We are a university robotics laboratory that enters a team in robot football and builds its own machines.
We need a self-driving soccer robot that moves in any direction without turning first, finds the ball by camera and kicks it.

1. Six robots a year: a team of three, and spares.
2. Play is indoors on carpet with joints up to 3 mm high. All wheels must keep driving over them.
3. At least 2.5 m/s straight ahead, and 2 m/s² from rest.
4. At most 20 kg, and within 450 mm wide, 500 mm long and 750 mm high, computer stowed and kicker moving.
5. The match ball is size 5, 0.43 kg; we train with size 4. The robot must keep either in front of it while driving and turning. The match ball must leave at 3 m/s or more, and the next kick be ready within 3 s.
6. It carries our 12 inch laptop, shut: 296 x 208 x 28 mm, 1.6 kg, with its own battery. Students must reach the control electronics and the batteries without taking the laptop off.
7. Our vision software takes the picture of one USB camera. It must show ball and goals all round, out to 5 m.
8. 15 minutes of hard play on one charge.
9. Anyone must be able to stop it by hand from above, without software, within 1.5 m from top speed. Any voltage above 25 V must fall below that within 5 s.
10. Other robots will run into it. Its flanks must be soft, and knocks must not jam the wheels.
11. Parts and outside work should stay under 4,000 euros a robot, without laptop and camera.

Our workshop turns, welds, mills, prints, saws and routes. Local suppliers cast, mould, laser-cut, bend, wind springs, coat, harden and make circuit boards.

---

**How many wheels**

I size the drive at the 20 kg limit. 2 m/s² then takes 40 N. Three omni wheels would always stand on the carpet without springs, but straight ahead only two of them push, each at 30 degrees: 40 / 1.73 = 23 N, or 0.92 N m on a wheel of 80 mm. Four wheels on the diagonals share it as 40 / 2.83 = 14 N, or 0.57 N m.

Speed points the same way. At 2.5 m/s a diagonal wheel turns at 1.77 m/s on its rim, 422 rpm; in the three-wheel layout it would need 517 rpm. I take four.

A brushed 24 V, 60 W motor with a 14:1 planetary gearhead gives 0.026 N m/A x 3 A x 14 x 0.8 = 0.87 N m rated. The spare 0.3 N m goes into carpet drag. At 422 rpm the motor's back-voltage is 16 V, which a 22 V supply covers even when it sags. Brushless motors would be lighter, but they and their drivers cost more, and the price aim decides.

The wheel's middle lies 42 mm out from the gearhead's face. A ball bearing beyond the wheel carries the axle's far end, so that the gearhead does not carry the wheel as a cantilever. Dowels line up bearing plate and motor mount on one base.

**Keeping four wheels on the carpet**

Four wheels on a stiff chassis rock. Each wheel module therefore slides on two 10 mm hardened rods in flanged ball bushings. The bushings are 55 mm long, because the wheel pushes at the floor, 43 mm below their lower ends.

Two springs of 5.5 N/mm carry each corner. They are pressed 2.8 mm, so eight of them hold 123 N, the weight above the springs. A 3 mm joint under one wheel twists the four corners by a quarter of that, 0.75 mm each. With 17 kg and the centre of gravity at about 170 mm, both estimates, 2 m/s² shifts 12 N a wheel, or 1.1 mm. Together that is 1.9 mm, inside the 2.5 mm of droop and 6 mm of bump. Small oil dampers with built-in stops end the travel and keep the modules in when the robot is lifted.

**Kicking past four motors**

The motors' tails end 18 mm from the robot's centre, so nothing long fits under the chassis plate. A kicker above it would hit the ball above its middle. I hang a lever from a pivot at 193 mm and drive it from a solenoid at 140 mm; the toe's pad starts 45 mm above the floor. Compressed air would need a bottle and refills. A wound spring needs a winder and a release. With a coil, the length of the pulse sets the strength.

The stroke is 38 mm and swings the lever 38 degrees. A mean pull of 150 N, an estimate, gives 5.7 J, of which the return spring takes 0.9 J. The ball at 3 m/s holds 1.9 J, so 40% of the rest must reach it. Capacitors of 36 mF at 57 V store 58 J for the pulse. Two rubber rings stop the plunger when a kick misses.

The bent foot that carries the toe is hardened stainless: a ball force of about 250 N (0.43 kg x 3.5 m/s in some 6 ms) at the toe's lower edge puts about 290 MPa on its 30 x 3 mm section, where soft stainless would bend.

Two foam-covered arms are there to keep the ball in front in turns. Each slides in a slot, and one screw clamps it. The opening runs from 80 to 241 mm.

**One picture of the whole field**

A turning camera sees one way at a time. A camera looking up at a hyperbolic mirror sees all ways at once. The mirror's focus lies 11.9 mm above its apex and its rim 16.6 mm, at 33 mm radius, so the outermost sight line rises 8 degrees above level and the horizon is in the picture. A clear tube holds the mirror, and a black needle on the axis stops reflections across the tube. Silicone glues the tube to its base and to the mirror's cap, and the top disc to the cap; a blade cuts it again. Threaded rods round the tube would hold it too, but a 4 mm rod, 55 mm from the axis, hides 4.2 degrees, and a ball at 5 m fills only 2.5.

**Getting under the laptop**

A tilting deck is simple, but at 263 mm long it would swing into the camera, 150 mm above it. The deck runs 200 mm rearward on two bought drawer slides instead. A sprung pin locks it shut, and out.

**Power and the stop**

Two 11.1 V, 5 Ah packs in series feed everything but the laptop and its camera. Six cells at 4.2 V would make 25.2 V, just over the limit, and the stop button does not lower that. The chargers are therefore set to stop at 4.1 V a cell, 24.6 V in all, which costs about a tenth of the charge. Four motors at 3 A and the kicker's charger at 2 A draw 14 A, which lasts 4.5 / 14 h = 19 minutes.

The stop button faces up beside the deck, free of it in both positions. It drops a relay that lays a resistor across the motors, and it empties the capacitors through 100 ohm: 3.6 s x ln(57/25) = 3 s to 25 V.

**Knocks**

Foam pipe insulation, 35 mm across, hangs on cable ties along both flanks and stands 23 mm outside the wheel guards. Each guard is bent from 2 mm sheet, and the module's base backs it with 0.2 mm of play. A 20 mm foam pad is glued to each guard's nose, because the corners would otherwise be bare metal; a hole in it leads to the axle's cap.

The stop button's head stands as far out as the flanks' foam, where a tall robot would hit it. Its bracket therefore runs on 25 mm past the head, and a slit length of the same pipe insulation is glued over the edge.

**Making six a year**

No moulds or castings pay at this number. The frame is sawn from 20 mm slotted profile, whose slots take brackets at any height; a welded frame would need a fixture and fresh holes for every change. Covers, cages and brackets are laser-cut and bent, mostly from 2 mm aluminium with one bend radius; holes close to a bend are drilled afterwards. Blocks that locate something are milled with their seats from one zero. The chassis plate is routed from 5 mm plate with all holes from one zero, so that the bushings' holes agree. Motors, wheels, bushings, dampers, slides and connectors are bought.

**Leads**

Motor leads rise through grommets in the chassis plate, with slack for the springs' travel. Encoder and bus plugs have different pin counts, so they cannot be swapped. The two USB leads to the laptop hang in loops long enough for the deck's 200 mm.

**Assembly and service**

The bumpers' skirts go on the chassis plate first, then the kicker, its linkage built on the bench. Boards, shelf and posts follow. Each wheel module is pushed up from below with its bushings loose; they are screwed down only when they have lined up on their rods. Rails, packs, arms, deck, laptop and head come last. A module comes off by the four screws of its travel stops, and the head by six.

**Check against the brief**

1. Six a year: met; no piece needs its own mould or die.
2. Joints of 3 mm: 1.9 of 2.5 mm droop used at 2 m/s², on an estimated centre of gravity; to be tested. At full rated torque the droop would run out on a joint, so the controller holds acceleration and braking to 2 m/s². Only the stop button brakes harder. From 3 m/s its 19 A are 4.75 A a motor and 1.73 N m a wheel, together up to 122 N or 7.2 m/s² if the carpet grips. That shifts 12 N x 3.6 = 43 N a wheel, more than the 42 N that stand on it, so the trailing wheels may lift even without a joint, and the robot may tip. The resistor must give way to a gentler brake, still without software: 4 m/s² held level would stop the robot in 1.1 m and shift 24 N a wheel. Whether it then stays upright is to be tested. Along a diagonal one wheel takes the whole shift, 12 N x 1.41 = 17 N, and 2.3 mm are used; the test must cover that too.
3. Speed and acceleration: met by calculation, 3.0 m/s at 500 rpm against 2.5, and 0.87 N m against 0.57. Grip on the carpet is to be tested.
4. Size: met, 442 of 450 mm wide, 642 of 750 high, 437 long at rest and 462 of 500 with the toe fully out. Mass: about 17 of 20 kg, an estimate; to be weighed.
5. Ball: missed, because nothing holds it back when the robot brakes. The opening can be set for both sizes; keeping the ball in turns is to be tested. A driven roller that spins it back toward the robot must be added; its place, motor and cost are to be worked out. I expect 3.5 m/s and a 2 s recharge; both to be tested. The ball leaves upward, so shots will hop.
6. Access: met for the control board and the packs. The slid-out deck still covers the packs' last 2 mm, so they come out front end first. The kicker's board stays more than half under the deck and the motor boards lie under the packs, so these take longer to reach. Whether the laboratory counts them as control electronics must be asked; if so, the deck must run 258 mm to clear the kicker's board.
7. View: the horizon is in the picture; whether a ball at 5 m has enough pixels is to be tested. Nothing round the tube hides it.
8. Play time: met without the ball roller, 19 minutes at rated current. The 4.5 Ah that the charge limit leaves give 18 A for 15 minutes, so the roller and the control board's own 5 V supply may draw 4 A at most between them; to be checked when its motor is chosen.
9. Stop: the capacitors fall to 25 V in 3 of the 5 s allowed, met. The packs never pass 24.6 V, as long as their chargers are set to 4.1 V a cell. About 1.2 m from 3 m/s, against 1.5, is an estimate for the resistor as it is; the gentler brake of point 2 is to be worked out, then tested for distance and tipping.
10. Knocks: missed in part, the rest to be tested. Foam covers the middle of the flanks, the corners and the edge of the stop button's bracket. Between the corners the front and rear edges stay bare metal, 11 mm behind the corners' foam. So do 44 mm of each guard's side between the flank's foam and the corner's, 12 mm behind the corner's. These sides are part of the flanks, so softness is missed there, and foam must be glued on them too. A tall robot meets the foam on the button's bracket 35 mm before the flank's, so the bracket takes that knock first. The test must cover the button's bracket and the head's glued joints too.
11. Cost: not costed. Brushed gearmotors, sawn profile, bent sheet and pipe insulation serve it, but parts and outside work must be priced against the 4,000 euros before release.

**Open points**

The model that follows still lacks the ball roller, the gentler brake and the foam on the guards' sides, which are needed before its release.

design.py (build123d, millimetres) builds the pieces and their assembly, and ends with product, the parts list, where each made piece names the folder of its shop programs. Its other words: bodies: what moves as one, the first standing still; joins: how the copies of a body hold; joints: a tree, each at 0 in the pose drawn; after: joints that move first; holds_by: the pair that keeps a setting, or hand, or load; lifted: off the floor for this move; stops: copies that meet at the end of a range; loops: pins that close a linkage; couples: gears, screws, belts and cables; rolls: how it runs on the floor; springs: their two ends; cables: drawn only; order: each copy with the way it comes from, and how far; show: about six seconds of the product at work; along: threaded on before the wire is fixed; yearly: how many are made in a year; spec: the ratings, loads, sizes and flows of such a product; drives: what moves each axis; tools: tool points with their payload; unit: two parts of one bought reducer or screw. Part 1 of 4:

FILE: design.py
"""Omnidirectional soccer robot: four sprung omni wheels, a solenoid kicker, a sliding laptop deck and a mirror camera.

z is up, the kicker faces -y. A wheel module is laid out in r (outward along its axle) and t (across it).
"""

from math import acos, asin, cos, degrees, hypot, radians, sin, sqrt, tan

from build123d import *


# ---------------------------------------------------------------- standard sizes
PITCH = {2.5: 0.45, 3: 0.5, 4: 0.7, 5: 0.8, 6: 1.0, 8: 1.25}  # ISO 261 coarse
CLEAR = {2.5: 2.9, 3: 3.4, 4: 4.5, 5: 5.5}  # ISO 273 medium
CAP_HEAD = {2.5: (4.5, 2), 3: (5.5, 2.5), 4: (7, 3), 5: (8.5, 4)}  # ISO 4762: head, key
BUTTON_HEAD = {3: (5.7, 1.65, 2), 5: (9.5, 2.75, 3)}  # ISO 7380: head, height, key
SUNK_HEAD = 2.24  # ISO 10642: head over thread diameter
NUT = {3: (5.5, 2.4), 4: (7, 3.2), 12: (18, 6), 16: (24, 8)}  # ISO 4032 and ISO 4035: flats, height
LOCK_NUT_H = {3: 4, 4: 5}  # ISO 10511
E_CLIP, CLIP_T = {4: (9, 3.3), 6: (12, 5.2)}, 0.7  # DIN 6799, by its groove: outside, mouth
CLINCH_HOLE = 4.2  # for an M3 self-clinching nut
WASHER = {4: (4.3, 9, 0.8), 5: (5.3, 10, 1), 10: (10.5, 20, 2)}  # ISO 7089
SHEET, SHEET_R = 2, 2  # the usual sheet and its inner bend radius
LEAD_IN, RUNNING, PRESS = 0.5, 0.06, 0.04  # chamfer; play of a pin in its bush; grip of a bush in its seat
END_THREAD, RELIEF = 12, 2  # depth of the M5 holes in the ends of bars; groove at the end of a turned thread

# ---------------------------------------------------------------- chassis
CORNERS = (-45, 45, 135, 225)  # front right, rear right, rear left, front left
PLATE_TOP, PLATE_T = 92, 5
PLATE_UNDER = PLATE_TOP - PLATE_T
PLATE_HALF, PLATE_CORNER = 181, 115
SIDE_APEX, SIDE_ANGLE = 154, 15  # the shallow V of each side
RECESS = [(88, -PLATE_HALF), (44, -146), (18, -144), (18, -130)]  # half of the ball recess and the lever's notch
REAR_EDGE = [(88, PLATE_HALF), (70, 165)]
KEY_SLOT_R, KEY_SLOT = 140, (58, 18)  # lets a key reach the axle's set screw
MOTOR_WAY, MOTOR_WAY_D = (39, 22), 18
PLATE_SPARES = [(128, 146), (115, 162)]  # open holes in each corner

# ---------------------------------------------------------------- wheel module
WHEEL_D, WHEEL_W, WHEEL_R0 = 80, 54, 146
AXLE_Z = WHEEL_D / 2
ROLLER_ORBIT, ROLLER_L, ROLLER_PIN, STAR_T = 27, 42, 4, 12
ROLLERS = [(row, 120 * k + 60 * row - 90) for row in (0, 1) for k in range(3)]
GUARD_R, GUARD_HALF, GUARD_FACE, GUARD_TAIL = 212, 74, 43, 120
GUARD_Z0, GUARD_Z1 = 10, 66
GUARD_SCREW_Z = (28, 54)
BASE_T, BASE_R0, BASE_WINDOW = 6, 126, (144, 200.5, 70)
BASE_TOP = GUARD_Z0 + BASE_T
BASE_PLAY = 0.2  # inside the guard, whose nose passes a knock on to the base
MOUNT_R, MOUNT_T = 131, 6
MOUNT_HALF, MOUNT_FEET = GUARD_HALF - SHEET, (-45, 0, 45)
OUTER_R, OUTER_T, OUTER_HALF, OUTER_FEET = 202, 6, 32, (-25, 25)
DOWEL_D, DOWEL_L, DOWEL_GRIP, DOWEL_DEPTH = 3, 10, 0.02, 6
MOUNT_DOWELS, OUTER_DOWELS = (-60, 60), (-15, 15)  # they line the bearing up with the gearhead
DOWEL_SLOT = (4, DOWEL_D + 0.03)  # for the second dowel of each pair
GEAR_D, GEAR_L, MOTOR_D, MOTOR_L, ENCODER_L = 32, 36, 30, 66, 11
GEAR_PILOT, GEAR_PCD, SHAFT_D, SHAFT_L, SHAFT_FLAT = 16, 26, 6, 21, 2.5  # 32 mm planetary gearhead
GEAR_RATIO, GEAR_NOSE, SUN_D, SUN_L = 14, 12, 8, 8
MOTOR_THREAD, MOTOR_NOSE, ROTOR_D, ROTOR_SHAFT = 20, 4, 22, 4
MOTOR_TAB = 94  # behind the gearhead's face
BEARING_BORE, BEARING_D, BEARING_W, BEARING_RING = 8, 16, 5, 10.5  # 688
BEARING_SEAT = BEARING_D - 0.01  # M7
COLLAR_D, COLLAR_L, SEAT_D = 18, 8, 12
AXLE_R0 = WHEEL_R0 - COLLAR_L
BEARING_R0 = OUTER_R + OUTER_T - BEARING_W
NIP = 0.3  # seats end this much short, so that the cap clamps wheel, spacer and bearing
AXLE_L = BEARING_R0 + BEARING_W - NIP - AXLE_R0
AXLE_SOCKET = MOUNT_R + SHAFT_L - AXLE_R0 + 1
KEY_W, KEY_L, KEY_DEPTH, KEY_AT = 4, 25, 2.5, 40  # DIN 6885 A 4 x 4 x 25
CAP_D, CAP_T, CAP_STEP, CAP_STUD = 20, 2, 0.5, 8  # its face lies 1.5 behind the guard's
ROD_R, ROD_T, ROD_D, ROD_SEAT, ROD_THREAD = 172, 52, 10, 2, 10
BUSHING_D, BUSHING_L, FLANGE_D, FLANGE_W, FLANGE_T, FLANGE_HOLES = 19, 55, 40, 25, 6, 29  # LMH10LUU, the long type: it bears the wheel's tilting moment
BUSHING_PLAY = 0.3  # in the plate, so that the bushings line up on their rods before they are tightened
ROD_L = PLATE_TOP + FLANGE_T - BASE_TOP + ROD_SEAT
SPRING_D, SPRING_WIRE, SPRING_COILS, SPRING_FREE = 15, 1.6, 5, 27.8  # 5.5 N/mm
SPRING_L = PLATE_TOP + FLANGE_T - BUSHING_L - WASHER[10][2] - BASE_TOP  # carries an eighth of the sprung weight, 15 N
DROOP, BUMP = 2.5, 6  # on a joint, the controller's limit takes 1.9 of either
STOP_R, STOP_T, STOP_SCREWS = 146, 55, (-10, 10)
STOP_SIZE = (12, 28, 20)
STOP_UNDER = PLATE_UNDER - STOP_SIZE[2]
DAMPER_D, DAMPER_L, DAMPER_BORE, DAMPER_GLAND, DAMPER_ROD, DAMPER_STUD = 12, 41, 9, 6, 5, 5.5
RUBBER_Z = BASE_TOP + DAMPER_L + BUMP

# ---------------------------------------------------------------- bumpers and deflector
FOAM_D, FOAM_BORE = 35, 16  # pipe insulation, 5/8 inch bore and 3/8 inch wall
CORNER_FOAM = (80, 20)  # width and thickness of the pad on a guard's nose
BUMPER_Z0, BUMPER_L = 25, 65
SKIRT_L, SKIRT_H, SKIRT_FLANGE, SKIRT_SCREW = 46, 55, 18, (151, 28)
TIE_W, TIE_T, TIE_REACH = 2.5, 1, 26.5
DEFLECTOR_R, DEFLECTOR_T, DEFLECTOR_Z, DEFLECTOR_NOSE = (90, 146), 97, 20, 17
DEFLECTOR_LEG = (22, 40)

# ---------------------------------------------------------------- frame, deck and laptop
PROFILE, PROFILE_CORE, PROFILE_FLOOR = 20, 4.2, 3.9  # 20 x 20, slot 6
PROFILE_SLOT = [(3.1, 10), (3.1, 8.2), (5.5, 8.2), (5.5, 6.6), (2.8, PROFILE_FLOOR)]
POST_X, POST_Y, POST_L, POST_THREAD, RAIL_POCKET = 153, 120, 135, 14, 9
RAIL_L = 2 * POST_Y + PROFILE
RAIL_Z = PLATE_TOP + POST_L + PROFILE / 2
FRAME_X = POST_X + PROFILE / 2
SLIDE_W, SLIDE_H, SLIDE_L, SLIDE_WALL, SLIDE_TRAVEL = 27, 10, 316, 1.2, 200  # 27 mm ball-bearing drawer slide
SLIDE_X, SLIDE_Z = POST_X, RAIL_Z + PROFILE / 2
RUNNER_W, RUNNER_Y0, RUNNER_THREAD, SLIDE_SCREWS = 18, -148, 3, (-95, 95)
DECK_HALF, DECK_Y0, DECK_Y1 = 165, -122, 141
DECK_Z = SLIDE_Z + SLIDE_H
DECK_TOP = DECK_Z + SHEET
DECK_SCREWS = (10, 114, 127)
DECK_WAY, DECK_WAY_D = (-100, 128), 16  # passes a mini USB plug
LATCH_X, LATCH_Z, LATCH_SCREW_Z = 108, 240, (192, 214)  # on the right rear post
LATCH_THREAD, LATCH_L, LATCH_PIN, LATCH_STROKE, LATCH_PLAY = 8, 15, 5, 5, 0.6  # M8 index plunger
LATCH_HEX, LATCH_NECK, LATCH_KNOB = (10, 5), 12, (18, 14)
LATCH_LEG, LATCH_ARM, LATCH_MARGIN = 7, 14, 8
LAPTOP_W, LAPTOP_Y0, LAPTOP_Y1, LAPTOP_SPLIT, LAPTOP_H = 296, -60, 116, 18, 24
HINGE_Y, HINGE_D, HINGE_CAP, HINGE_SEAMS = -66, 15, 4, (120, 136)
ROLL_Y, ROLL_D, ROLL_L = -81, 21, 224
PAD_SIZE, PAD_X = (50, 120, 2), 100
USB_Y, VGA_Y = (80, 99), -42
CAGE_X0, CAGE_HALF, CAGE_Z0, CAGE_Z1, CAGE_SCREWS = 61, 108, 182, 246, (-70, 70)
CAGE_X1 = POST_X - PROFILE / 2
CAGE_WINDOW, CAGE_WINDOW_AT = (56, 23), (100, 204.5)
CAGE_VENT_W, CAGE_VENTS = 40, (-66, 0, 66)
PACK_SIZE, PACK_AT, STRAP_W = (50, 140, 28), (100, 10), 20
PACK_PAD = (40, 100, 2)
STRAP_H = SHEET + PACK_PAD[2] + PACK_SIZE[2]
PACK_VOLTS = 22.2  # two packs in series

# ---------------------------------------------------------------- ball arms
ARM_X, ARM_Z, ARM_L, ARM_CAP_T = 128, 128, 105, 3
ARM_CORE_D = 16.5  # stretches the foam by 3%
ARM_Y, ARM_PLATE_X0, ARM_PLATE_H, ARM_SLOT = -134, 39, 32, (58, 138)
ARM_LEG_Y, ARM_LEG_Z0, ARM_SCREW_Z, ARM_BEND_R = -109, 101, (113, 135), 3

# ---------------------------------------------------------------- camera head
HEAD_Y = 5
RING_D, RING_T, RING_Z, RING_BORE = 126, 3, 453, 38
RING_SPARES, RING_SPARE_SCREW = [(-42, -24), (-32, -34), (23, 40)], (27, 29)
STRUT_T, STRUT_R, STRUT_W, STRUT_ANGLE, STRUT_KNEE = 3, 4, 72, 32, 281
STRUT_Z0, STRUT_TAB_X, STRUT_TAB_W, STRUT_TAB_END = 227, 47, 38, 39
STRUT_FOOT_SCREWS, STRUT_TAB_SCREWS = (-22, 0, 22), (-13.5, 0, 13.5)
STRUT_WINDOWS = [(17, 14), (39, 14), (58, 12), (75, 10), (91, 10)]
STRUT_VENTS, STRUT_EYE = (108, 127, 146, 165, 184), (168, 20, 12)
SHIM_T, SHIM_H = 4, 18  # sets the bracket off the rail, clear of the wider slide
STRUT_X = FRAME_X + SHIM_T + STRUT_T
STRUT_TOP_X = STRUT_X - (RING_Z - STRUT_KNEE) * tan(radians(STRUT_ANGLE))
USB_D, LEAD_TIES, LEAD_TIE_W = 3.5, (STRUT_VENTS[0], STRUT_VENTS[3]), 9
UPRIGHT_SIZE, UPRIGHT_Y, UPRIGHT_FEET, UPRIGHT_TOP_Y = (44, 10, 66), 33, (-10, 10), 31
SEAT_Z = RING_Z + RING_T + UPRIGHT_SIZE[2]
TUBE_D, TUBE_WALL, TUBE_L, TUBE_PLAY = 74, 3, 105, 0.6
TUBE_BASE_D, TUBE_BASE_T, TUBE_SPIGOT, WINDOW_D = 80, 3, 3, 28
HOOD_D, HOOD_T, HOOD_RECESS, HOOD_BOSS = 78, 13, 3, 14
HOOD_Z = SEAT_Z + TUBE_BASE_T + TUBE_L - HOOD_RECESS
MIRROR_D, MIRROR_H, MIRROR_A, MIRROR_B = 66, 22, 33, 40  # a hyperboloid whose far focus lies in the lens
MIRROR_THREAD = 7.5
MIRROR_Z = HOOD_Z + HOOD_RECESS - MIRROR_H
NEEDLE_D, NEEDLE_TIP, NEEDLE_L, NEEDLE_TAPER, NEEDLE_STUD, NEEDLE_RELIEF = 4, 1, 70, 60, 6, 1.5
DISC_D, DISC_Z = 128, HOOD_Z + HOOD_T
CAMERA_W, CAMERA_H, CAMERA_TURN, TRIPOD_DROP = 50, 42, -45, 33
CAMERA_SCREW_R, CAMERA_SCREWS, CAMERA_TAB = 43, (-7, 7), (23, 47.5)
LENS_D, LENS_L = 34, 64

# ---------------------------------------------------------------- kicker
PIVOT_Y, PIVOT_Z, PIVOT_D, LEVER_TILT = -105, 193, 8, 18
LEVER_W, LEVER_T, LEVER_L, BOSS_D, BUSH_D = 30, 6, 130, 16, 10
LUG, LUG_D, LUG_WEB, FORK_W = (15, -70), 12, (22, 34), 5.4
FOOT_T, FOOT_R, FOOT_START, FOOT_KNEE, FOOT_ANGLE, FOOT_L = 3, 4.5, 109, 132, 27, 22
FOOT_SCREW_AT, TOE_SCREW_AT, FOOT_SCREWS = 119, 13, (-8, 8)
TOE_SIZE, TOE_START, TOE_PAD, TOE_PAD_AT = (66, 49, 4), 2, (27, 15, 2), 35
CHEEK_X, CHEEK_T, CHEEK_TOE, CHEEK_FRONT, CHEEK_STEP = 19, 6, -143, -129, 59
CHEEK_MID = CHEEK_X + CHEEK_T / 2
CHEEK_TOE_SCREW, CHEEK_TOE_H = -137, 8
CHEEK_EAR, CHEEK_TOP = 9, 205  # each side of the pivot, and over it
CHEEK_FEET, CHEEK_SHELF_SCREWS = (-112, -84), (-83, -66)
CLIP_GROOVE, CLEVIS_GROOVE = 6, 4  # for DIN 6799 clips
CLIP_X = CHEEK_X + CHEEK_T + 0.1
PIVOT_L = 2 * (CHEEK_X + CHEEK_T) + 6
COIL_Z, COIL_Y, COIL_L, COIL_D, STROKE = 140, -49, 90, 49, 38
POLE_T, POLE_W, POLE_RECESS, POLE_FEET, POLE_SCREW_Z = 8, 64, 2, (-12, 12), (-30, 30)
POLE_Y = COIL_Y - POLE_T
YOKE_D, YOKE_WALL = 60, 4
BOBBIN_D, BOBBIN_BORE, BOBBIN_FLANGE = 34, 30.5, 3
COIL_WAY, COIL_WAY_D, COIL_SLOT = (5, 21.5), 5, (7.2, 20.2, 30)  # lead bushes in the rear pole; width and ends of their slots in the bobbin
PLUNGER_D, PLUNGER_L, PUSH_D, PUSH_STUD, PUSH_BUSH_D, CLEVIS_D = 30, 122, 12, 12, 15, 20
PUSH_PLAY = 0.1  # of the push rod in its bush, whose bore closes as it is pressed in
PLUNGER_FLATS = (27, 10)  # for a spanner
BUFFER_D, BUFFER_T = 26, 8
KICK_BUFFERS = 2  # rings in a stack ahead of the plunger; they stop plunger and lever when a kick misses the ball
PLUNGER_Y = COIL_Y - POLE_RECESS + KICK_BUFFERS * BUFFER_T + STROKE
RETURN_D, RETURN_WIRE, RETURN_COILS, RETURN_FREE, RETAINER_D, RETAINER_T = 37, 2.2, 8, 90, 42, 3
RETURN_Y = COIL_Y + COIL_L + POLE_T
RETURN_L = PLUNGER_Y + PLUNGER_L - RETURN_Y
LINK_L, LINK_W, LINK_T, PIN_D, PIN_GRIP, PIN_PLAY = 40, 11, 5, 5, 0.02, 0.05
LUG_Y = PIVOT_Y + LUG[0] * cos(radians(LEVER_TILT)) + LUG[1] * sin(radians(LEVER_TILT))
LUG_Z = PIVOT_Z - LUG[0] * sin(radians(LEVER_TILT)) + LUG[1] * cos(radians(LEVER_TILT))
LINK_TILT = degrees(asin((COIL_Z - LUG_Z) / LINK_L))
CLEVIS_Y = LUG_Y + LINK_L * cos(radians(LINK_TILT))
CLEVIS_NOSE = 6.5
FORK_DEPTH = CLEVIS_NOSE + LINK_W / 2 + 1
LUG_R, CLEVIS_FAR = hypot(*LUG), hypot(PIVOT_Y - CLEVIS_Y + STROKE, PIVOT_Z - COIL_Z)
KICK = degrees(acos((LUG_R**2 + CLEVIS_FAR**2 - LINK_L**2) / (2 * LUG_R * CLEVIS_FAR)) + acos((PIVOT_Z - COIL_Z) / CLEVIS_FAR) - asin((PIVOT_Y - LUG_Y) / LUG_R))
LINK_SWING = LINK_TILT - degrees(asin((COIL_Z - PIVOT_Z + LUG_R * cos(radians(KICK) + asin((PIVOT_Y - LUG_Y) / LUG_R))) / LINK_L))
CLEVIS_L = POLE_Y - BUFFER_T - CLEVIS_Y + CLEVIS_NOSE
PUSH_L = PLUNGER_Y - CLEVIS_Y + CLEVIS_NOSE
SENSOR_SIZE, SENSOR_Y, SENSOR_SCREW_Z = (11, 20, 31), -103, (106, 131)

# ---------------------------------------------------------------- shelf and boards
SHELF_HALF, SHELF_Y0, SHELF_Y1, SHELF_Z = 58, -91, 140, 189  # leaves 8 over the capacitors' vents
SHELF_FOOT, SHELF_FEET = 18, (-40, 40)
SHELF_WAYS, SHELF_WAY_Y, SHELF_WAY_D = (-34, 0, 34), 24, 20
PANEL_Z = 170
STOP_BUTTON, MAIN_SWITCH, FUSE_HOLDER = PANEL_PARTS = (-188, 16, 32), (-38, 12, 30), (38, 16, 40)  # x, thread and depth
BUTTON_Y, BUTTON_Z, BUTTON_PAD = 48, 266, (40, 25, 15)  # the stop button faces up beside the deck; its pad reaches so far out, forward and rearward
BUTTON_FOAM = 33  # from the button out to the axis of the foam on the pad's edge
BOARD_T, BOARD_INSET, SPACER_H, SPACER_THREAD = 1.6, 5, 6, 4
MOTOR_BOARD, MOTOR_BOARD_AT = (60, 64), (79, 34)
CONTROL_BOARD, CONTROL_Y = (108, 100), -38
KICKER_BOARD, KICKER_Y = (108, 100), 86
CAPACITOR_D, CAPACITOR_H, CAPACITOR_PINS, CAPACITORS = 40, 50, (10, 2), [(-21.5, 28), (21.5, 28)]
MODULE_AT, RELAY_AT = (-28, -20), (17.8, 8)
PLUGS = {"XT30": (10.2, 5.2, 18), "XT60": (15.6, 8.2, 22), "XH2": (7.4, 5.8, 10), "XH3": (9.9, 5.8, 10), "XH4": (12.4, 5.8, 10), "XH5": (14.9, 5.8, 10)}  # mated sizes
PLUG_PINS = {"XT30": (5, 1.8), "XT60": (7.2, 4.5)}  # pitch and board hole of the power sockets
# Sockets: kind, x, y and turn on their board
MOTOR_SOCKETS = {"power": ("XT30", -8, 27, 0), "motor": ("XT30", 25, 8, 90), "bus": ("XH4", -8, -27, 0), "encoder": ("XH5", 10, -27, 0)}
CONTROL_SOCKETS = {
    "supply": ("XT60", 14, -19, 0), "kicker power": ("XT30", 0, 44, 0), "kicker bus": ("XH4", -49, -2, 90),
    "power 0": ("XT30", 36, 44, 0), "power 1": ("XT30", 18, 44, 0), "power 2": ("XT30", -18, 44, 0), "power 3": ("XT30", -36, 44, 0),
    "bus 0": ("XH4", 49, 13, 90), "bus 1": ("XH4", 49, 28, 90), "bus 2": ("XH4", -49, 28, 90), "bus 3": ("XH4", -49, 13, 90),
    "stop": ("XH2", 49, -2, 90), "sensor": ("XH3", 49, -15, 90), "heat 0": ("XH2", 49, -28, 90), "heat 1": ("XH2", -49, -28, 90)}
KICKER_SOCKETS = {"power": ("XT30", -38, -45, 0), "coil": ("XT60", 24, -39, 0), "bus": ("XH4", -49, -24, 90)}

SIDES = (1, -1)
UP, DOWN = (Align.CENTER, Align.CENTER, Align.MIN), (Align.CENTER, Align.CENTER, Align.MAX)
X, Y, Z = Vector(1, 0, 0), Vector(0, 1, 0), Vector(0, 0, 1)


# ================================================================ places
def facing(at, way, across=None):
    """A place whose z points that way."""
    return Location(Plane(at, x_dir=across, z_dir=way))


def radial(r, t=0, z=AXLE_Z):
    """In a wheel module: z outward, y up."""
    return facing((r, t, z), X, Y)


def aft(y):
    """On the solenoid's axis: z rearward, y up."""
    return facing((0, y, COIL_Z), Y, -X)


def lateral(x, y=0, z=0):
    """z to the right, x rearward, y up."""
    return facing((x, y, z), X, Y)


def each_corner(*places):
    return [Rot(0, 0, a) * p for a in CORNERS for p in places]


def each_side(*places):
    return [Rot(0, 0, a) * p for a in (0, 180) for p in places]


def board_holes(size):
    return [Pos(s * (size[0] / 2 - BOARD_INSET), t * (size[1] / 2 - BOARD_INSET)) for s in SIDES for t in SIDES]


def sockets(board, table, kind):
    return [board * Pos(x, y, BOARD_T) * Rot(0, 0, turn) for k, x, y, turn in table.values() if k == kind]


def side_edge(s, along, out=0, z=0):
    """On one wing of a side's V, so far along it from the apex: x points outward."""
    return Pos(SIDE_APEX, 0, z) * Rot(0, 0, -s * SIDE_ANGLE) * Pos(out, s * along)


RODS = [Pos(ROD_R, s * ROD_T) for s in SIDES]
FLANGE_SCREWS = [rod * Pos(s * FLANGE_HOLES / 2, 0) for rod in RODS for s in SIDES]
STOPS = [Pos(STOP_R, s * STOP_T) for s in SIDES]
STOP_HOLES = [stop * Pos(0, t) for stop in STOPS for t in STOP_SCREWS]
DOWELS = [Pos(MOUNT_R + MOUNT_T / 2, t) for t in MOUNT_DOWELS] + [Pos(OUTER_R + OUTER_T / 2, t) for t in OUTER_DOWELS]
POSTS = each_side(*[Pos(POST_X, s * POST_Y) for s in SIDES])
BUMPER_FIRST = FOAM_D / 2 * (1 + sin(radians(SIDE_ANGLE))) / cos(radians(SIDE_ANGLE))
BUMPERS = [side_edge(s, BUMPER_FIRST + k * FOAM_D, FOAM_D / 2) for s in SIDES for k in (0, 1)]
OUTER_BUMPERS = BUMPERS[1::2]
TIE_LINKS = [Pos(BUMPERS[0].position.X, 0) * Rot(0, 0, 90), *[side_edge(s, BUMPER_FIRST + FOAM_D / 2, FOAM_D / 2) * Rot(0, 0, 90) for s in SIDES]]
SKIRT_HOLES = [Pos(SKIRT_SCREW[0], s * SKIRT_SCREW[1]) for s in SIDES]
MOTOR_WAYS = [Pos(s * MOTOR_WAY[0], t * MOTOR_WAY[1]) for s, t in ((1, -1), (1, 1), (-1, 1), (-1, -1))]
MOTOR_BOARDS = each_side(*[Pos(MOTOR_BOARD_AT[0], t * MOTOR_BOARD_AT[1], PLATE_TOP + SPACER_H) for t in (-1, 1)])
CONTROL = Pos(0, CONTROL_Y, SHELF_Z + SHEET + SPACER_H)
KICKER = Pos(0, KICKER_Y, SHELF_Z + SHEET + SPACER_H)
MOTOR_BOARD_HOLES = [board * p for board in MOTOR_BOARDS for p in board_holes(MOTOR_BOARD)]
SHELF_BOARD_HOLES = [CONTROL * p for p in board_holes(CONTROL_BOARD)] + [KICKER * p for p in board_holes(KICKER_BOARD)]
POLE_HOLES = [Pos(x, y + POLE_T / 2) for y in (POLE_Y, COIL_Y + COIL_L) for x in POLE_FEET]
COIL_WAYS = [Pos(s * COIL_WAY[0], COIL_WAY[1]) for s in SIDES]
CHEEK_HOLES = [Pos(s * CHEEK_MID, y) for s in SIDES for y in CHEEK_FEET]
CHEEK_TOES = [Pos(s * CHEEK_MID, CHEEK_TOE_SCREW) for s in SIDES]
SHELF_TOP_HOLES = [Pos(s * CHEEK_MID, y) for s in SIDES for y in CHEEK_SHELF_SCREWS]
SHELF_FOOT_HOLES = [Pos(x, SHELF_Y1 + SHELF_FOOT / 2 + 1) for x in SHELF_FEET]
DECK_HOLES = [Pos(s * SLIDE_X, y) for s in SIDES for y in DECK_SCREWS]
TAB_HOLES = each_side(*[Pos(STRUT_TAB_X, y) for y in STRUT_TAB_SCREWS])
UPRIGHT_HOLES = each_side(*[Pos(x, UPRIGHT_Y) for x in UPRIGHT_FEET])
BASE_HOLES = each_side(Pos(0, UPRIGHT_TOP_Y))
CAMERA_HOLES = [Rot(0, 0, CAMERA_TURN) * Pos(CAMERA_SCREW_R, t) for t in CAMERA_SCREWS]
GEAR_HOLES = [Rot(0, 0, 45 + 90 * k) * Pos(GEAR_PCD / 2, 0) for k in range(4)]
ROLLER_PLACES = [Pos(0, 0, WHEEL_W * (1 + 2 * row) / 4) * Rot(0, 0, a) * facing((ROLLER_ORBIT, 0, 0), Y, X) for row, a in ROLLERS]
FLIP = Rot(180, 0, 0)
HEAD = Pos(0, HEAD_Y)
SLOPE = Pos(STRUT_TOP_X, 0, RING_Z) * Rot(0, 90 - STRUT_ANGLE, 0)  # on the right head bracket: x down its slope, z outward
LEVER = lateral(0, PIVOT_Y, PIVOT_Z) * Rot(0, 0, -LEVER_TILT)
FOOT = facing((-BOSS_D / 2, 0, 0), -X, Z)  # on the lever's front face: z forward, y up the lever
TOE = Pos(0, -FOOT_KNEE) * Rot(-FOOT_ANGLE, 0, 0)  # on the underside of the foot's lower leg


# ================================================================ features
def hole(d, depth):
    Cylinder(d / 2, depth, align=DOWN, mode=Mode.SUBTRACT)


def tapped(d, depth):
    """A blind thread, drilled three pitches deeper."""
    hole(d, depth)
    hole(d - PITCH[d], depth + 3 * PITCH[d])


def countersunk(d, depth):
    """For an ISO 10642 screw."""
    hole(CLEAR[d], depth)
    Cone(d / 2, SUNK_HEAD * d / 2, (SUNK_HEAD - 1) * d / 2, align=DOWN, mode=Mode.SUBTRACT)


def seat(d, depth):
    """A bore with a lead-in."""
    hole(d, depth)
    Cone(d / 2, d / 2 + LEAD_IN, LEAD_IN, align=DOWN, mode=Mode.SUBTRACT)


def dowel_seats(first, second):
    """A reamed hole, with room for the reamer's lead, places the piece; a slot in line with it only keeps it from turning."""
    with Locations(first):
        hole(DOWEL_D, DOWEL_DEPTH)
        hole(DOWEL_D - 0.2, DOWEL_DEPTH + 0.6)
    with BuildSketch(Plane(second)) as slot:
        SlotOverall(*DOWEL_SLOT)
    extrude(slot.sketch, -DOWEL_DEPTH, mode=Mode.SUBTRACT)


def hex_socket(flats, top, depth):
    with BuildSketch(Plane.XY.offset(top)) as key:
        RegularPolygon(flats / 2, 6, major_radius=False)
    extrude(key.sketch, -depth, mode=Mode.SUBTRACT)


def turned(*outline):
    """Revolves an outline of (radius, z) about z."""
    with BuildSketch(Plane.XZ) as half:
        Polygon(*outline, align=None)
    revolve(half.sketch, Axis.Z)


def rims(part, *circles):
    """The round edges of a turned piece at these (diameter, z)."""
    return [e for e in part.edges().filter_by(GeomType.CIRCLE) for d, z in circles if abs(2 * e.radius - d) < 1e-3 and abs(e.arc_center.Z - z) < 1e-3]


def corners_at(sketch, *points):
    return [min(sketch.vertices(), key=lambda v: hypot(v.X - x, v.Y - y)) for x, y in points]


def folded(plane, points, thickness, radius):
    """The section of a bent sheet. The points run along one face; the metal lies to their left."""
    points = [Vector(p) for p in points]
    ways = [(b - a).normalized() for a, b in zip(points, points[1:])]
    lefts = [Z.cross(w) for w in ways]
    other = [p + (a + b) * (thickness / (1 + a.dot(b))) for p, a, b in zip(points, lefts[:1] + lefts, lefts + lefts[-1:])]
    with BuildSketch(plane) as section:
        Polygon(*points, *other[::-1], align=None)
        for p, q, a, b in zip(points[1:], other[1:], ways, ways[1:]):
            outer, inner = (p, q) if a.cross(b).Z > 0 else (q, p)
            fillet(corners_at(section, (outer.X, outer.Y)), radius + thickness)
            fillet(corners_at(section, (inner.X, inner.Y)), radius)
    return section.sketch


def make_ring(outside, bore, length):
    with BuildPart() as ring:
        Cylinder(outside / 2, length, align=UP)
        Cylinder(bore / 2, length, align=UP, mode=Mode.SUBTRACT)
    return ring.part


def make_block(size, radius):
    with BuildPart() as block:
        with BuildSketch():
            RectangleRounded(size[0], size[1], radius)
        extrude(amount=size[2])
    return block.part


# ================================================================ chassis
def make_chassis_plate():
    side = (PLATE_HALF - SIDE_APEX) / tan(radians(SIDE_ANGLE))
    wing = [(PLATE_HALF, side), (PLATE_HALF, PLATE_CORNER), (PLATE_CORNER, PLATE_HALF)]
    half = RECESS[::-1] + [(x, -y) for x, y in wing[::-1]] + [(SIDE_APEX, 0)] + wing + REAR_EDGE
    with BuildPart() as plate:
        with BuildSketch() as outline:
            Polygon(*half, *[(-x, y) for x, y in half[::-1]], align=None)
            fillet(outline.vertices(), 6)
            with Locations(*each_corner(Pos(KEY_SLOT_R, 0))):
                SlotOverall(*KEY_SLOT, rotation=90, mode=Mode.SUBTRACT)
        extrude(amount=-PLATE_T)
        for d, places in (
            (BUSHING_D + BUSHING_PLAY, each_corner(*RODS)),
            (MOTOR_WAY_D, MOTOR_WAYS),
            (CLEAR[5], POSTS + [Pos(s * x, t * y) for x, y in PLATE_SPARES for s in SIDES for t in SIDES]),
            (CLEAR[4], each_corner(*STOP_HOLES) + each_side(*SKIRT_HOLES) + POLE_HOLES),
            (CLEAR[4], each_side(*[p * Pos(-TIE_REACH, 0) for p in OUTER_BUMPERS])),
            (CLEAR[3], CHEEK_HOLES),
            (4, each_corner(*FLANGE_SCREWS) + SHELF_FOOT_HOLES),
            (3, CHEEK_TOES + [Pos(p.position.X, p.position.Y) for p in MOTOR_BOARD_HOLES]),
        ):
            with Locations(*places):
                hole(d, PLATE_T)
    return plate.part


def make_skirt():
    """Backs the foam bumpers: a V with a flange on each wing."""
    apex_gap = 6  # the flanges stop short of the V's bend
    tips = [side_edge(s, SKIRT_L).position - X * SIDE_APEX for s in (-1, 1)]
    with BuildPart() as skirt:
        extrude(folded(Plane.XY.offset(-SKIRT_H), [tips[0], (0, 0), tips[1]], SHEET, SHEET_R), SKIRT_H - SHEET - SHEET_R)
        for s in SIDES:
            wing = Plane(Pos(-SIDE_APEX, 0) * side_edge(s, (SKIRT_L + apex_gap) / 2) * Rot(90, 0, 0))
            extrude(folded(wing, [(0, -10), (0, 0), (-SKIRT_FLANGE, 0)], SHEET, SHEET_R), (SKIRT_L - apex_gap) / 2, both=True)
        with Locations(*[Pos(-SIDE_APEX, 0) * p for p in SKIRT_HOLES]):
            hole(CLEAR[4], SHEET)
    return skirt.part


def make_bumper():
    return make_ring(FOAM_D, FOAM_BORE, BUMPER_L)


def make_corner_foam():
    """Sits on a wheel guard's nose; its hole leads to the axle cap. z outward, y up from the axle."""
    width, thick = CORNER_FOAM
    with BuildPart() as foam:
        with BuildSketch():
            with Locations((0, (GUARD_Z0 + GUARD_Z1) / 2 - AXLE_Z)):
                RectangleRounded(width, GUARD_Z1 - GUARD_Z0, 4)
            Circle(CAP_D / 2 + 1, mode=Mode.SUBTRACT)
        extrude(amount=thick)
    return foam.part


def make_button_foam():
    """A length of pipe insulation, its slit pushed over the edge of the stop button's pad."""
    length = BUTTON_PAD[1] + BUTTON_PAD[2]
    with BuildPart() as foam:
        add(make_ring(FOAM_D, FOAM_BORE, length))
        Box(FOAM_D, SHEET, length, align=(Align.MIN, Align.CENTER, Align.MIN), mode=Mode.SUBTRACT)
    return foam.part


def make_tie(loop, head):
    """A cable tie round this outline, with its head."""
    with BuildPart() as tie:
        with BuildSketch(Plane.XZ):
            inside = Polygon(*loop, align=None)
            offset(amount=TIE_T, kind=Kind.INTERSECTION)
            add(inside, mode=Mode.SUBTRACT)
        extrude(amount=TIE_W / 2, both=True)
        with Locations((head[0], 0, head[1])):
            Box(5, 4.5, 4, align=UP)
    return tie.part


def make_link_tie():
    wall = (FOAM_D - FOAM_BORE) / 2 + 0.2
    return make_tie([(-wall, 0), (wall, 0), (wall, BUMPER_L), (-wall, BUMPER_L)], (-wall + 2, BUMPER_L))


def make_anchor_tie():
    bore, skin, top, under = -FOAM_BORE / 2 + 0.2, -FOAM_D / 2, PLATE_TOP - BUMPER_Z0, PLATE_UNDER - BUMPER_Z0
    eye = -TIE_REACH + TIE_T / 2
    return make_tie([(skin, 0), (bore, 0), (bore, top), (eye, top), (eye, under), (skin, under)], (eye + 2, top))


def make_lead_tie():
    """Goes through a vent of the head bracket and round its edge."""
    under = -STRUT_T - USB_D
    return make_tie([(0, under), (LEAD_TIE_W, under), (LEAD_TIE_W, 0), (0, 0)], (LEAD_TIE_W / 2, under - 4))


def make_deflector():
    """A low bright plate beside the toe. It shares two screws of the front right wheel guard"""
    (r0, r1), (leg_w, leg_h) = DEFLECTOR_R, DEFLECTOR_LEG
    line = [(-DEFLECTOR_T, DEFLECTOR_Z), (-GUARD_HALF, DEFLECTOR_Z), (-GUARD_HALF, DEFLECTOR_Z + leg_h)]
    with BuildPart() as plate:
        extrude(folded(Plane.YZ.offset(r1), line, SHEET, SHEET_R), -leg_w)
        with Locations((r0, -DEFLECTOR_T, DEFLECTOR_Z)):
            Box(r1 - r0, DEFLECTOR_T - GUARD_HALF - SHEET - SHEET_R - 2, SHEET, align=Align.MIN)
        fillet(plate.edges().filter_by(Axis.Z).group_by(Axis.Y)[0].sort_by(Axis.X)[-1], DEFLECTOR_NOSE)
        fillet(plate.edges().filter_by(Axis.Z).group_by(Axis.X)[0] + plate.edges().filter_by(Axis.Y).group_by(Axis.Z)[-1], 4)
        with Locations(*[p * Pos(0, 0, SHEET) for p in GUARD_HOLES[2:]]):
            hole(CLEAR[3], SHEET)
    return plate.part


# ================================================================ wheel module
def make_module_base():
    r, t = GUARD_R - SHEET - BASE_PLAY, MOUNT_HALF - BASE_PLAY
    face = GUARD_FACE - (SHEET + BASE_PLAY) * tan(radians(22.5))
    half = [(BASE_R0, t), (r - t + face, t), (r, face)]
    r0, r1, width = BASE_WINDOW
    with BuildPart() as base:
        with BuildSketch() as outline:
            Polygon(*[(x, -y) for x, y in half], *half[::-1], align=None)
            fillet(outline.vertices(), 3)
            with Locations(((r0 + r1) / 2, 0)):
                RectangleRounded(r1 - r0, width, 6, mode=Mode.SUBTRACT)
        extrude(amount=BASE_T)
        with Locations(*[rod * Pos(0, 0, BASE_T) for rod in RODS]):
            hole(ROD_D + 0.05, ROD_SEAT)
        with Locations(*[p * Pos(0, 0, BASE_T) for p in DOWELS]):
            hole(DOWEL_D - DOWEL_GRIP, BASE_T)
        with Locations(*[p * Pos(0, 0, BASE_T) for p in STOPS]):
            hole(4, BASE_T)  # for the dampers' studs
        with Locations(*[rod * FLIP for rod in RODS]):
            countersunk(4, BASE_T)
        with Locations(*[Pos(MOUNT_R + MOUNT_T / 2, y) * FLIP for y in MOUNT_FEET], *[Pos(OUTER_R + OUTER_T / 2, y) * FLIP for y in OUTER_FEET]):
            countersunk(3, BASE_T)
    return base.part


def make_motor_mount():
    foot = BASE_TOP - AXLE_Z
    with BuildPart() as mount:
        with BuildSketch():
            with Locations((0, foot)):
                Rectangle(2 * MOUNT_HALF, GUARD_Z1 - BASE_TOP, align=(Align.CENTER, Align.MIN))
        extrude(amount=MOUNT_T)
        with Locations((0, 0, MOUNT_T)):
            hole(GEAR_PILOT, MOUNT_T)
            with Locations(*GEAR_HOLES):
                countersunk(3, MOUNT_T)
        with Locations(*[facing((x, foot, MOUNT_T / 2), -Y) for x in MOUNT_FEET]):
            tapped(3, 7)
        dowel_seats(*[facing((x, foot, MOUNT_T / 2), -Y, X) for x in MOUNT_DOWELS])
        with Locations(*[facing((s * MOUNT_HALF, z - AXLE_Z, MOUNT_T / 2), X * s) for s in SIDES for z in GUARD_SCREW_Z]):
            tapped(3, 7)
    return mount.part


def make_bearing_plate():
    foot = BASE_TOP - AXLE_Z
    with BuildPart() as plate:
        with BuildSketch() as outline:
            Polygon((-OUTER_HALF, foot), (OUTER_HALF, foot), (OUTER_HALF, -8), (10, 15), (-10, 15), (-OUTER_HALF, -8), align=None)
            fillet(outline.vertices().filter_by_position(Axis.Y, -10, 20), 8)
        extrude(amount=OUTER_T)
        with Locations((0, 0, OUTER_T)):
            seat(BEARING_SEAT, BEARING_W)
            hole(BEARING_D - 2, OUTER_T)
        with Locations(*[facing((x, foot, OUTER_T / 2), -Y) for x in OUTER_FEET]):
            tapped(3, 7)
        dowel_seats(*[facing((x, foot, OUTER_T / 2), -Y, X) for x in OUTER_DOWELS])
    return plate.part


def make_wheel_guard():
    knee = GUARD_R - GUARD_HALF + GUARD_FACE
    half = [(GUARD_TAIL, GUARD_HALF), (knee, GUARD_HALF), (GUARD_R, GUARD_FACE)]
    with BuildPart() as guard:
        extrude(folded(Plane.XY.offset(GUARD_Z0), [(r, -t) for r, t in half] + half[::-1], SHEET, SHEET_R), GUARD_Z1 - GUARD_Z0)
        with Locations(radial(GUARD_R)):
            hole(CAP_D + 2, SHEET)
        with Locations(*GUARD_HOLES):
            hole(CLEAR[3], SHEET)
    return guard.part


GUARD_HOLES = [facing((MOUNT_R + MOUNT_T / 2, s * GUARD_HALF, z), Y * s) for s in SIDES for z in GUARD_SCREW_Z]


def make_axle():
    seat_d, seat_end = SEAT_D - 0.03, COLLAR_L + WHEEL_W - NIP
    with BuildPart() as axle:
        Cylinder(COLLAR_D / 2, COLLAR_L, align=UP)
        Cylinder(seat_d / 2, seat_end, align=UP)
        Cylinder(BEARING_BORE / 2, AXLE_L, align=UP)
        chamfer(rims(axle, (COLLAR_D, 0), (COLLAR_D, COLLAR_L), (seat_d, seat_end), (BEARING_BORE, AXLE_L)), LEAD_IN)
        with Locations(FLIP):
            seat(SHAFT_D, AXLE_SOCKET)
            hole(SHAFT_D - 0.2, AXLE_SOCKET + 1)
        with Locations((0, 0, AXLE_L)):
            tapped(4, CAP_STUD + 2)
        with Locations(facing((0, COLLAR_D / 2, COLLAR_L / 2), Y)):
            hole(4, COLLAR_D / 2)
        with BuildSketch(Plane((0, SEAT_D / 2 - KEY_DEPTH, KEY_AT), x_dir=Z, z_dir=Y)):
            SlotOverall(KEY_L, KEY_W)
        extrude(amount=KEY_DEPTH, mode=Mode.SUBTRACT)
    return axle.part


def make_wheel_spacer():
    length = BEARING_R0 - WHEEL_R0 - WHEEL_W
    with BuildPart() as spacer:
        Cylinder(COLLAR_D / 2, length / 2, align=UP)
        Cylinder(BEARING_RING / 2, length, align=UP)  # bears on the inner ring only
        with Locations((0, 0, length)):
            hole(BEARING_BORE + 0.2, length)
    return spacer.part


def make_axle_cap():
    with BuildPart() as cap:
        Cylinder(2, CAP_STUD, align=DOWN)
        Cylinder(BEARING_RING / 2, CAP_STEP, align=UP)
        with Locations((0, 0, CAP_STEP)):
            Cylinder(CAP_D / 2, CAP_T, align=UP)
        chamfer(rims(cap, (4, -CAP_STUD), (CAP_D, CAP_STEP + CAP_T)), LEAD_IN)
        with BuildSketch():
            Circle(2)
            Circle(1.5, mode=Mode.SUBTRACT)
        extrude(amount=-RELIEF, mode=Mode.SUBTRACT)
        with Locations((0, 0, CAP_STEP + CAP_T)):
            Box(CAP_D, 1, CAP_T / 2, align=DOWN, mode=Mode.SUBTRACT)  # driver slot
    return cap.part


def make_guide_rod():
    with BuildPart() as rod:
        Cylinder(ROD_D / 2, ROD_L, align=UP)  # h6 shafting for LM10 bushings
        chamfer(rod.edges().filter_by(GeomType.CIRCLE), LEAD_IN)
        with Locations(FLIP, Pos(0, 0, ROD_L)):
            tapped(4, ROD_THREAD)
    return rod.part


def make_wheel_spring():
    return make_ring(SPRING_D, SPRING_D - 2 * SPRING_WIRE, SPRING_L)


def make_travel_stop():
    """Hangs under the chassis plate and holds a damper's rod."""
    with BuildPart() as stop:
        Box(*STOP_SIZE, align=DOWN)
        with Locations(*[(0, t) for t in STOP_SCREWS]):
            tapped(4, 9)
        with Locations(Pos(0, 0, -STOP_SIZE[2]) * FLIP):
            tapped(4, DAMPER_STUD + 1.5)
    return stop.part


def make_damper():
    """Stands on the module's base, under a travel stop"""
    with BuildPart() as damper:
        Cylinder(DAMPER_D / 2, DAMPER_L, align=UP)
        Cylinder(2, DAMPER_STUD, align=DOWN)
        chamfer(rims(damper, (DAMPER_D, DAMPER_L), (4, -DAMPER_STUD)), 0.4)
        with Locations(*[(s * DAMPER_D / 2, 0, DAMPER_L) for s in SIDES]):
            Box(2, DAMPER_D, DAMPER_GLAND - 1, align=DOWN, mode=Mode.SUBTRACT)  # spanner flats
        with Locations((0, 0, DAMPER_L)):
            hole(DAMPER_ROD + 0.04, DAMPER_GLAND)
        with Locations((0, 0, DAMPER_L - DAMPER_GLAND)):
            hole(DAMPER_BORE, DAMPER_L - 2 * DAMPER_GLAND)
    return damper.part


def make_damper_rod():
    """z = 0 is its shoulder. The piston's cushion meets the gland at full droop, and so keeps the module in when the robot is lifted."""
    length = STOP_UNDER - BASE_TOP - DAMPER_L + DAMPER_GLAND + DROOP
    with BuildPart() as rod:
        Cylinder(DAMPER_ROD / 2, length, align=DOWN)
        Cylinder(2, DAMPER_STUD, align=UP)
        chamfer(rims(rod, (4, DAMPER_STUD)), 0.4)
        with Locations((0, 0, -length)):
            Cylinder(DAMPER_BORE / 2 - 0.05, 6, align=DOWN)
    return rod.part


def make_damper_rubber():
    return make_ring(DAMPER_D, DAMPER_ROD, STOP_UNDER - RUBBER_Z)


def roller_radius(along):
    return sqrt((WHEEL_D / 2) ** 2 - along**2) - ROLLER_ORBIT


def make_omni_wheel():
    gap, end = 1, ROLLER_L / 2 + 0.3
    with BuildPart() as wheel:
        Cylinder(11, WHEEL_W, align=UP)
        for row in (0, 1):
            with BuildSketch(Plane.XY.offset(WHEEL_W * (1 + 2 * row) / 4)):
                Circle(WHEEL_D / 2 - 1.5)
                with BuildSketch(mode=Mode.PRIVATE) as pocket:
                    with BuildLine():
                        lip = ROLLER_ORBIT - roller_radius(end) - gap
                        ThreePointArc((lip, -end), (ROLLER_ORBIT - roller_radius(0) - gap, 0), (lip, end))
                        Polyline((lip, end), (WHEEL_D, end), (WHEEL_D, -end), (lip, -end))
                    make_face()
                with Locations(*[Rot(0, 0, a) for r, a in ROLLERS if r == row]):
                    add(pocket.sketch, mode=Mode.SUBTRACT)
            extrude(amount=STAR_T / 2, both=True)
        with Locations(*ROLLER_PLACES):
            Cylinder(ROLLER_PIN / 2, 2 * end + 2)
        with Locations((0, 0, WHEEL_W)):
            hole(SEAT_D, WHEEL_W)
        with Locations((0, SEAT_D / 2)):
            Box(KEY_W + 0.03, 3.6, WHEEL_W, align=UP, mode=Mode.SUBTRACT)
    return wheel.part


def make_roller():
    end = ROLLER_L / 2
    with BuildPart() as roller:
        with BuildSketch(Plane.XZ):
            with BuildLine():
                ThreePointArc((roller_radius(end), -end), (roller_radius(0), 0), (roller_radius(end), end))
                Polyline((roller_radius(end), end), (ROLLER_PIN / 2 + 0.05, end), (ROLLER_PIN / 2 + 0.05, -end), (roller_radius(end), -end))
            make_face()
        revolve(axis=Axis.Z)
    return roller.part


def make_gearhead():
    with BuildPart() as head:
        Cylinder(GEAR_D / 2, GEAR_L, align=DOWN)
        Cylinder(GEAR_PILOT / 2 - 0.015, 2, align=UP)
        with Locations((0, 0, 2)):
            hole(SHAFT_D + 0.04, GEAR_NOSE + 2)
        with Locations((0, 0, -GEAR_NOSE)):
            hole(GEAR_D - 6, GEAR_L - GEAR_NOSE - MOTOR_NOSE)  # ring gear, its teeth not drawn
            hole(MOTOR_THREAD, GEAR_L)
        with Locations(*GEAR_HOLES):
            hole(3, 6)
    return head.part


def make_gearhead_shaft():
    carrier = GEAR_L - GEAR_NOSE - MOTOR_NOSE - 0.2
    with BuildPart() as shaft:
        with Locations((0, 0, -GEAR_NOSE - 0.1)):
            Cylinder(SHAFT_D / 2 - 0.01, SHAFT_L + GEAR_NOSE + 0.1, align=UP)
            Cylinder(GEAR_D / 2 - 3.5, carrier, align=DOWN)  # carriers and planets of both stages
        with Locations(Pos(0, 0, -GEAR_NOSE - 0.1 - carrier) * FLIP):
            hole(SUN_D + 0.4, SUN_L + 1)
        chamfer(shaft.edges().sort_by(Axis.Z)[-1], LEAD_IN)
        with Locations((0, SHAFT_FLAT + 1, SHAFT_L)):
            Box(SHAFT_D, 2, 14, align=DOWN, mode=Mode.SUBTRACT)
    return shaft.part


def make_sun_pinion():
    return make_ring(SUN_D, ROTOR_SHAFT, SUN_L)


def make_motor():
    with BuildPart() as motor:
        Cylinder(MOTOR_D / 2, MOTOR_L, align=DOWN)
        Cylinder(MOTOR_THREAD / 2, MOTOR_NOSE, align=UP)
        with Locations((0, 0, -6)):
            hole(ROTOR_D + 1, MOTOR_L - 18)
        with Locations((0, 0, MOTOR_NOSE)):
            hole(ROTOR_SHAFT + 0.04, MOTOR_NOSE + MOTOR_L)
        with Locations(*[(3 * s, MOTOR_D / 2, GEAR_L - MOTOR_TAB) for s in SIDES]):
            Box(2.8, 6, 0.8)
    return motor.part


def make_motor_rotor():
    with BuildPart() as rotor:
        with Locations((0, 0, MOTOR_NOSE + SUN_L + 0.5)):
            Cylinder(ROTOR_SHAFT / 2, MOTOR_NOSE + SUN_L + MOTOR_L + 8, align=DOWN)
        with Locations((0, 0, -6.1)):
            Cylinder(ROTOR_D / 2, MOTOR_L - 28, align=DOWN)  # winding
            Cylinder(4, MOTOR_L - 18.2, align=DOWN)  # commutator
        with Locations((0, 0, -MOTOR_L - 4)):
            Cylinder(11, 0.6, align=DOWN)  # code disc
    return rotor.part


def make_encoder():
    with BuildPart() as encoder:
        Cylinder(MOTOR_D / 2, ENCODER_L, align=DOWN)
        with Locations((0, MOTOR_D / 2, -ENCODER_L / 2)):
            Box(10, 6, 5)
        hole(MOTOR_D - 5, ENCODER_L - 2)
    return encoder.part


def make_linear_bushing():
    with BuildPart() as bushing:
        with BuildSketch():
            Circle(FLANGE_D / 2)
            Rectangle(FLANGE_D, FLANGE_W, mode=Mode.INTERSECT)
        extrude(amount=FLANGE_T)
        with Locations((0, 0, FLANGE_T)):
            Cylinder(BUSHING_D / 2, BUSHING_L, align=DOWN)
            hole(ROD_D + 0.04, BUSHING_L)
            hole(BUSHING_D - 2, 1)
            with Locations(*[(s * FLANGE_HOLES / 2, 0) for s in SIDES]):
                hole(CLEAR[4], FLANGE_T)
                hole(8, 4)
    return bushing.part


def make_key():
    with BuildPart() as key:
        with BuildSketch():
            SlotOverall(KEY_L, KEY_W)
        extrude(amount=KEY_W)
    return key.part


# ================================================================ frame and deck
def profile_section():
    with BuildSketch() as section:
        RectangleRounded(PROFILE, PROFILE, 1.5)
        with PolarLocations(0, 4):
            Polygon(*[(-x, y) for x, y in PROFILE_SLOT], *PROFILE_SLOT[::-1], align=None, mode=Mode.SUBTRACT)
        Circle(PROFILE_CORE / 2, mode=Mode.SUBTRACT)
    return section.sketch


def make_post():
    with BuildPart() as post:
        extrude(profile_section(), POST_L)
        with Locations(FLIP, Pos(0, 0, POST_L)):
            hole(5, POST_THREAD)
    return post.part

def make_rail():
    with BuildPart() as rail:
        extrude(profile_section(), RAIL_L / 2, both=True)
        with Locations(*[facing((0, PROFILE / 2, s * POST_Y), Y) for s in SIDES]):
            hole(CLEAR[5], PROFILE)
            hole(RAIL_POCKET, PROFILE / 2 - PROFILE_FLOOR)
    return rail.part


def make_slot_nut(d):
    """For slot 6; z = 0 is the profile's face. A sprung ball on the slot's floor keeps it where it is set."""
    half = [(2.9, -0.4), (2.9, -1.8), (5.2, -1.8), (5.2, -3.2), (3, -5.4)]
    with BuildPart() as nut:
        with BuildSketch(Plane.YZ.offset(-5)):
            Polygon(*[(-y, z) for y, z in half], *half[::-1], align=None)
        extrude(amount=16, dir=X)
        with Locations((7, 0, PROFILE_FLOOR - PROFILE / 2 + 1.5)):
            Sphere(1.5)
        hole(d, 6)
    return nut.part


def make_slide_track():
    race = RUNNER_W / 2 + 0.1
    with BuildPart() as track:
        with BuildSketch(Plane.XZ) as section:
            Rectangle(SLIDE_W, SLIDE_H - 1, align=(Align.CENTER, Align.MIN))
            fillet(section.vertices(), 1.5)
            with Locations((0, SLIDE_WALL)):
                Rectangle(2 * race, SLIDE_H, align=(Align.CENTER, Align.MIN), mode=Mode.SUBTRACT)
            with Locations(*[(s * race, 6) for s in SIDES]):
                Rectangle(2, 2)  # ball races
            with Locations(*[(s * (race + 1.8), SLIDE_H - 1) for s in SIDES]):
                Rectangle(1.6, 3, mode=Mode.SUBTRACT)
        extrude(amount=SLIDE_L / 2, both=True)
        with Locations((0, RUNNER_Y0 + 3 + SLIDE_TRAVEL + 1.5, SLIDE_WALL)):
            Box(6, 3, 4.3, align=UP)  # stops the runner when it is out
        with Locations(*[(0, y, SLIDE_WALL) for y in SLIDE_SCREWS]):
            hole(CLEAR[3], SLIDE_WALL)
    return track.part


def make_slide_runner():
    length = SLIDE_L / 2 - RUNNER_Y0
    with BuildPart() as runner:
        with BuildSketch(Plane.XZ.offset(-RUNNER_Y0)):
            with Locations((0, SLIDE_H)):
                Rectangle(RUNNER_W, SLIDE_H - 3.3, align=(Align.CENTER, Align.MAX))
            Rectangle(RUNNER_W - 4, 2 * (SLIDE_H - SLIDE_WALL), mode=Mode.SUBTRACT)
            with Locations(*[(s * RUNNER_W / 2, 6) for s in SIDES]):
                Rectangle(2, 2.1, mode=Mode.SUBTRACT)
        extrude(amount=-length)
        with Locations((0, RUNNER_Y0 + 1.5, 3.3)):
            Box(6, 3, SLIDE_H - 3.3, align=UP)
        with Locations((0, DECK_Y0 - 7, SLIDE_H)):
            Box(RUNNER_W - 4, 12, SLIDE_WALL, align=DOWN, mode=Mode.SUBTRACT)
        with Locations(*[(0, y, SLIDE_H) for y in SLIDE_SCREWS]):
            hole(8, SLIDE_WALL)  # passes the track's screws
        with Locations(*[(0, y, SLIDE_H) for y in DECK_SCREWS]):
            Cylinder(2.3, RUNNER_THREAD, align=DOWN)  # drawn collars
            hole(3, RUNNER_THREAD)
    return runner.part


def make_slide_catch():
    length = RUNNER_Y0 + SLIDE_L / 2 - 2
    with BuildPart() as catch:
        with Locations((0, RUNNER_Y0 - length / 2, SLIDE_WALL)):
            Box(10, length, SLIDE_H - SLIDE_WALL, align=UP)
        fillet(catch.edges().group_by(Axis.Z)[-1].filter_by(Axis.Y), 2)
    return catch.part


def make_deck():
    with BuildPart() as deck:
        with BuildSketch():
            with Locations((0, (DECK_Y0 + DECK_Y1) / 2)):
                RectangleRounded(2 * DECK_HALF, DECK_Y1 - DECK_Y0, 2)
            with Locations(*DECK_HOLES):
                Circle(CLEAR[3] / 2, mode=Mode.SUBTRACT)
            with Locations(DECK_WAY):
                Circle(DECK_WAY_D / 2, mode=Mode.SUBTRACT)
            with Locations((LATCH_X, POST_Y), (LATCH_X, POST_Y - SLIDE_TRAVEL)):
                Circle((LATCH_PIN + LATCH_PLAY) / 2, mode=Mode.SUBTRACT)  # the latch locks it shut, and out
        extrude(amount=SHEET)
    return deck.part


def make_latch_block():
    """x = 0 lies on the post's inner face, y = 0 on the latch's shoulder."""
    reach, low = LATCH_X - CAGE_X1, LATCH_SCREW_Z[0] - LATCH_MARGIN - LATCH_Z
    tip, nook = reach - LATCH_MARGIN, (-LATCH_LEG, 0)
    with BuildPart() as block:
        with BuildSketch() as side:
            Polygon((0, low), (0, 0), (-LATCH_MARGIN, LATCH_ARM), (tip, LATCH_ARM), (tip, 0), nook, (-LATCH_LEG, low), align=None)  # the slant clears the slide
            fillet(corners_at(side, nook), 6.5)
        extrude(amount=PROFILE / 2, both=True)
        with Locations(facing((reach, 0, 0), -Y)):
            hole(LATCH_THREAD, LATCH_ARM)
        with Locations(*[facing((0, z - LATCH_Z, 0), X) for z in LATCH_SCREW_Z]):
            hole(CLEAR[4], LATCH_LEG)
    return block.part


def make_latch_body():
    """z = 0 is its shoulder. The spring inside is not drawn."""
    with BuildPart() as body:
        with BuildSketch():
            RegularPolygon(LATCH_HEX[0] / 2, 6, major_radius=False)
        extrude(amount=-LATCH_HEX[1])
        with Locations((0, 0, LATCH_L)):
            Cylinder(LATCH_THREAD / 2, LATCH_L + LATCH_NECK, align=DOWN)
            chamfer(rims(body, (LATCH_THREAD, LATCH_L)), 0.8)
            hole(LATCH_PIN + 0.04, LATCH_L + LATCH_NECK)
        with Locations((0, 0, -LATCH_STROKE)):
            Cylinder(LATCH_PIN / 2 + 0.8, LATCH_STROKE + 4, align=UP, mode=Mode.SUBTRACT)
    return body.part


def make_latch_pin():
    """The pin with its collar, and the knob that draws it down."""
    r, top, (knob, high) = LATCH_PIN / 2, LATCH_L + LATCH_STROKE, LATCH_KNOB
    low = -LATCH_NECK - high
    with BuildPart() as pin:
        turned((0, low), (knob / 2, low), (knob / 2, low + 5), (5.5, low + 8), (5.5, -LATCH_NECK), (r, -LATCH_NECK), (r, 0), (r + 0.7, 0), (r + 0.7, 2), (r, 2), (r, top), (0, top))
        chamfer(rims(pin, (LATCH_PIN, top)), LEAD_IN)
        fillet(rims(pin, (knob, low)), 2)
    return pin.part
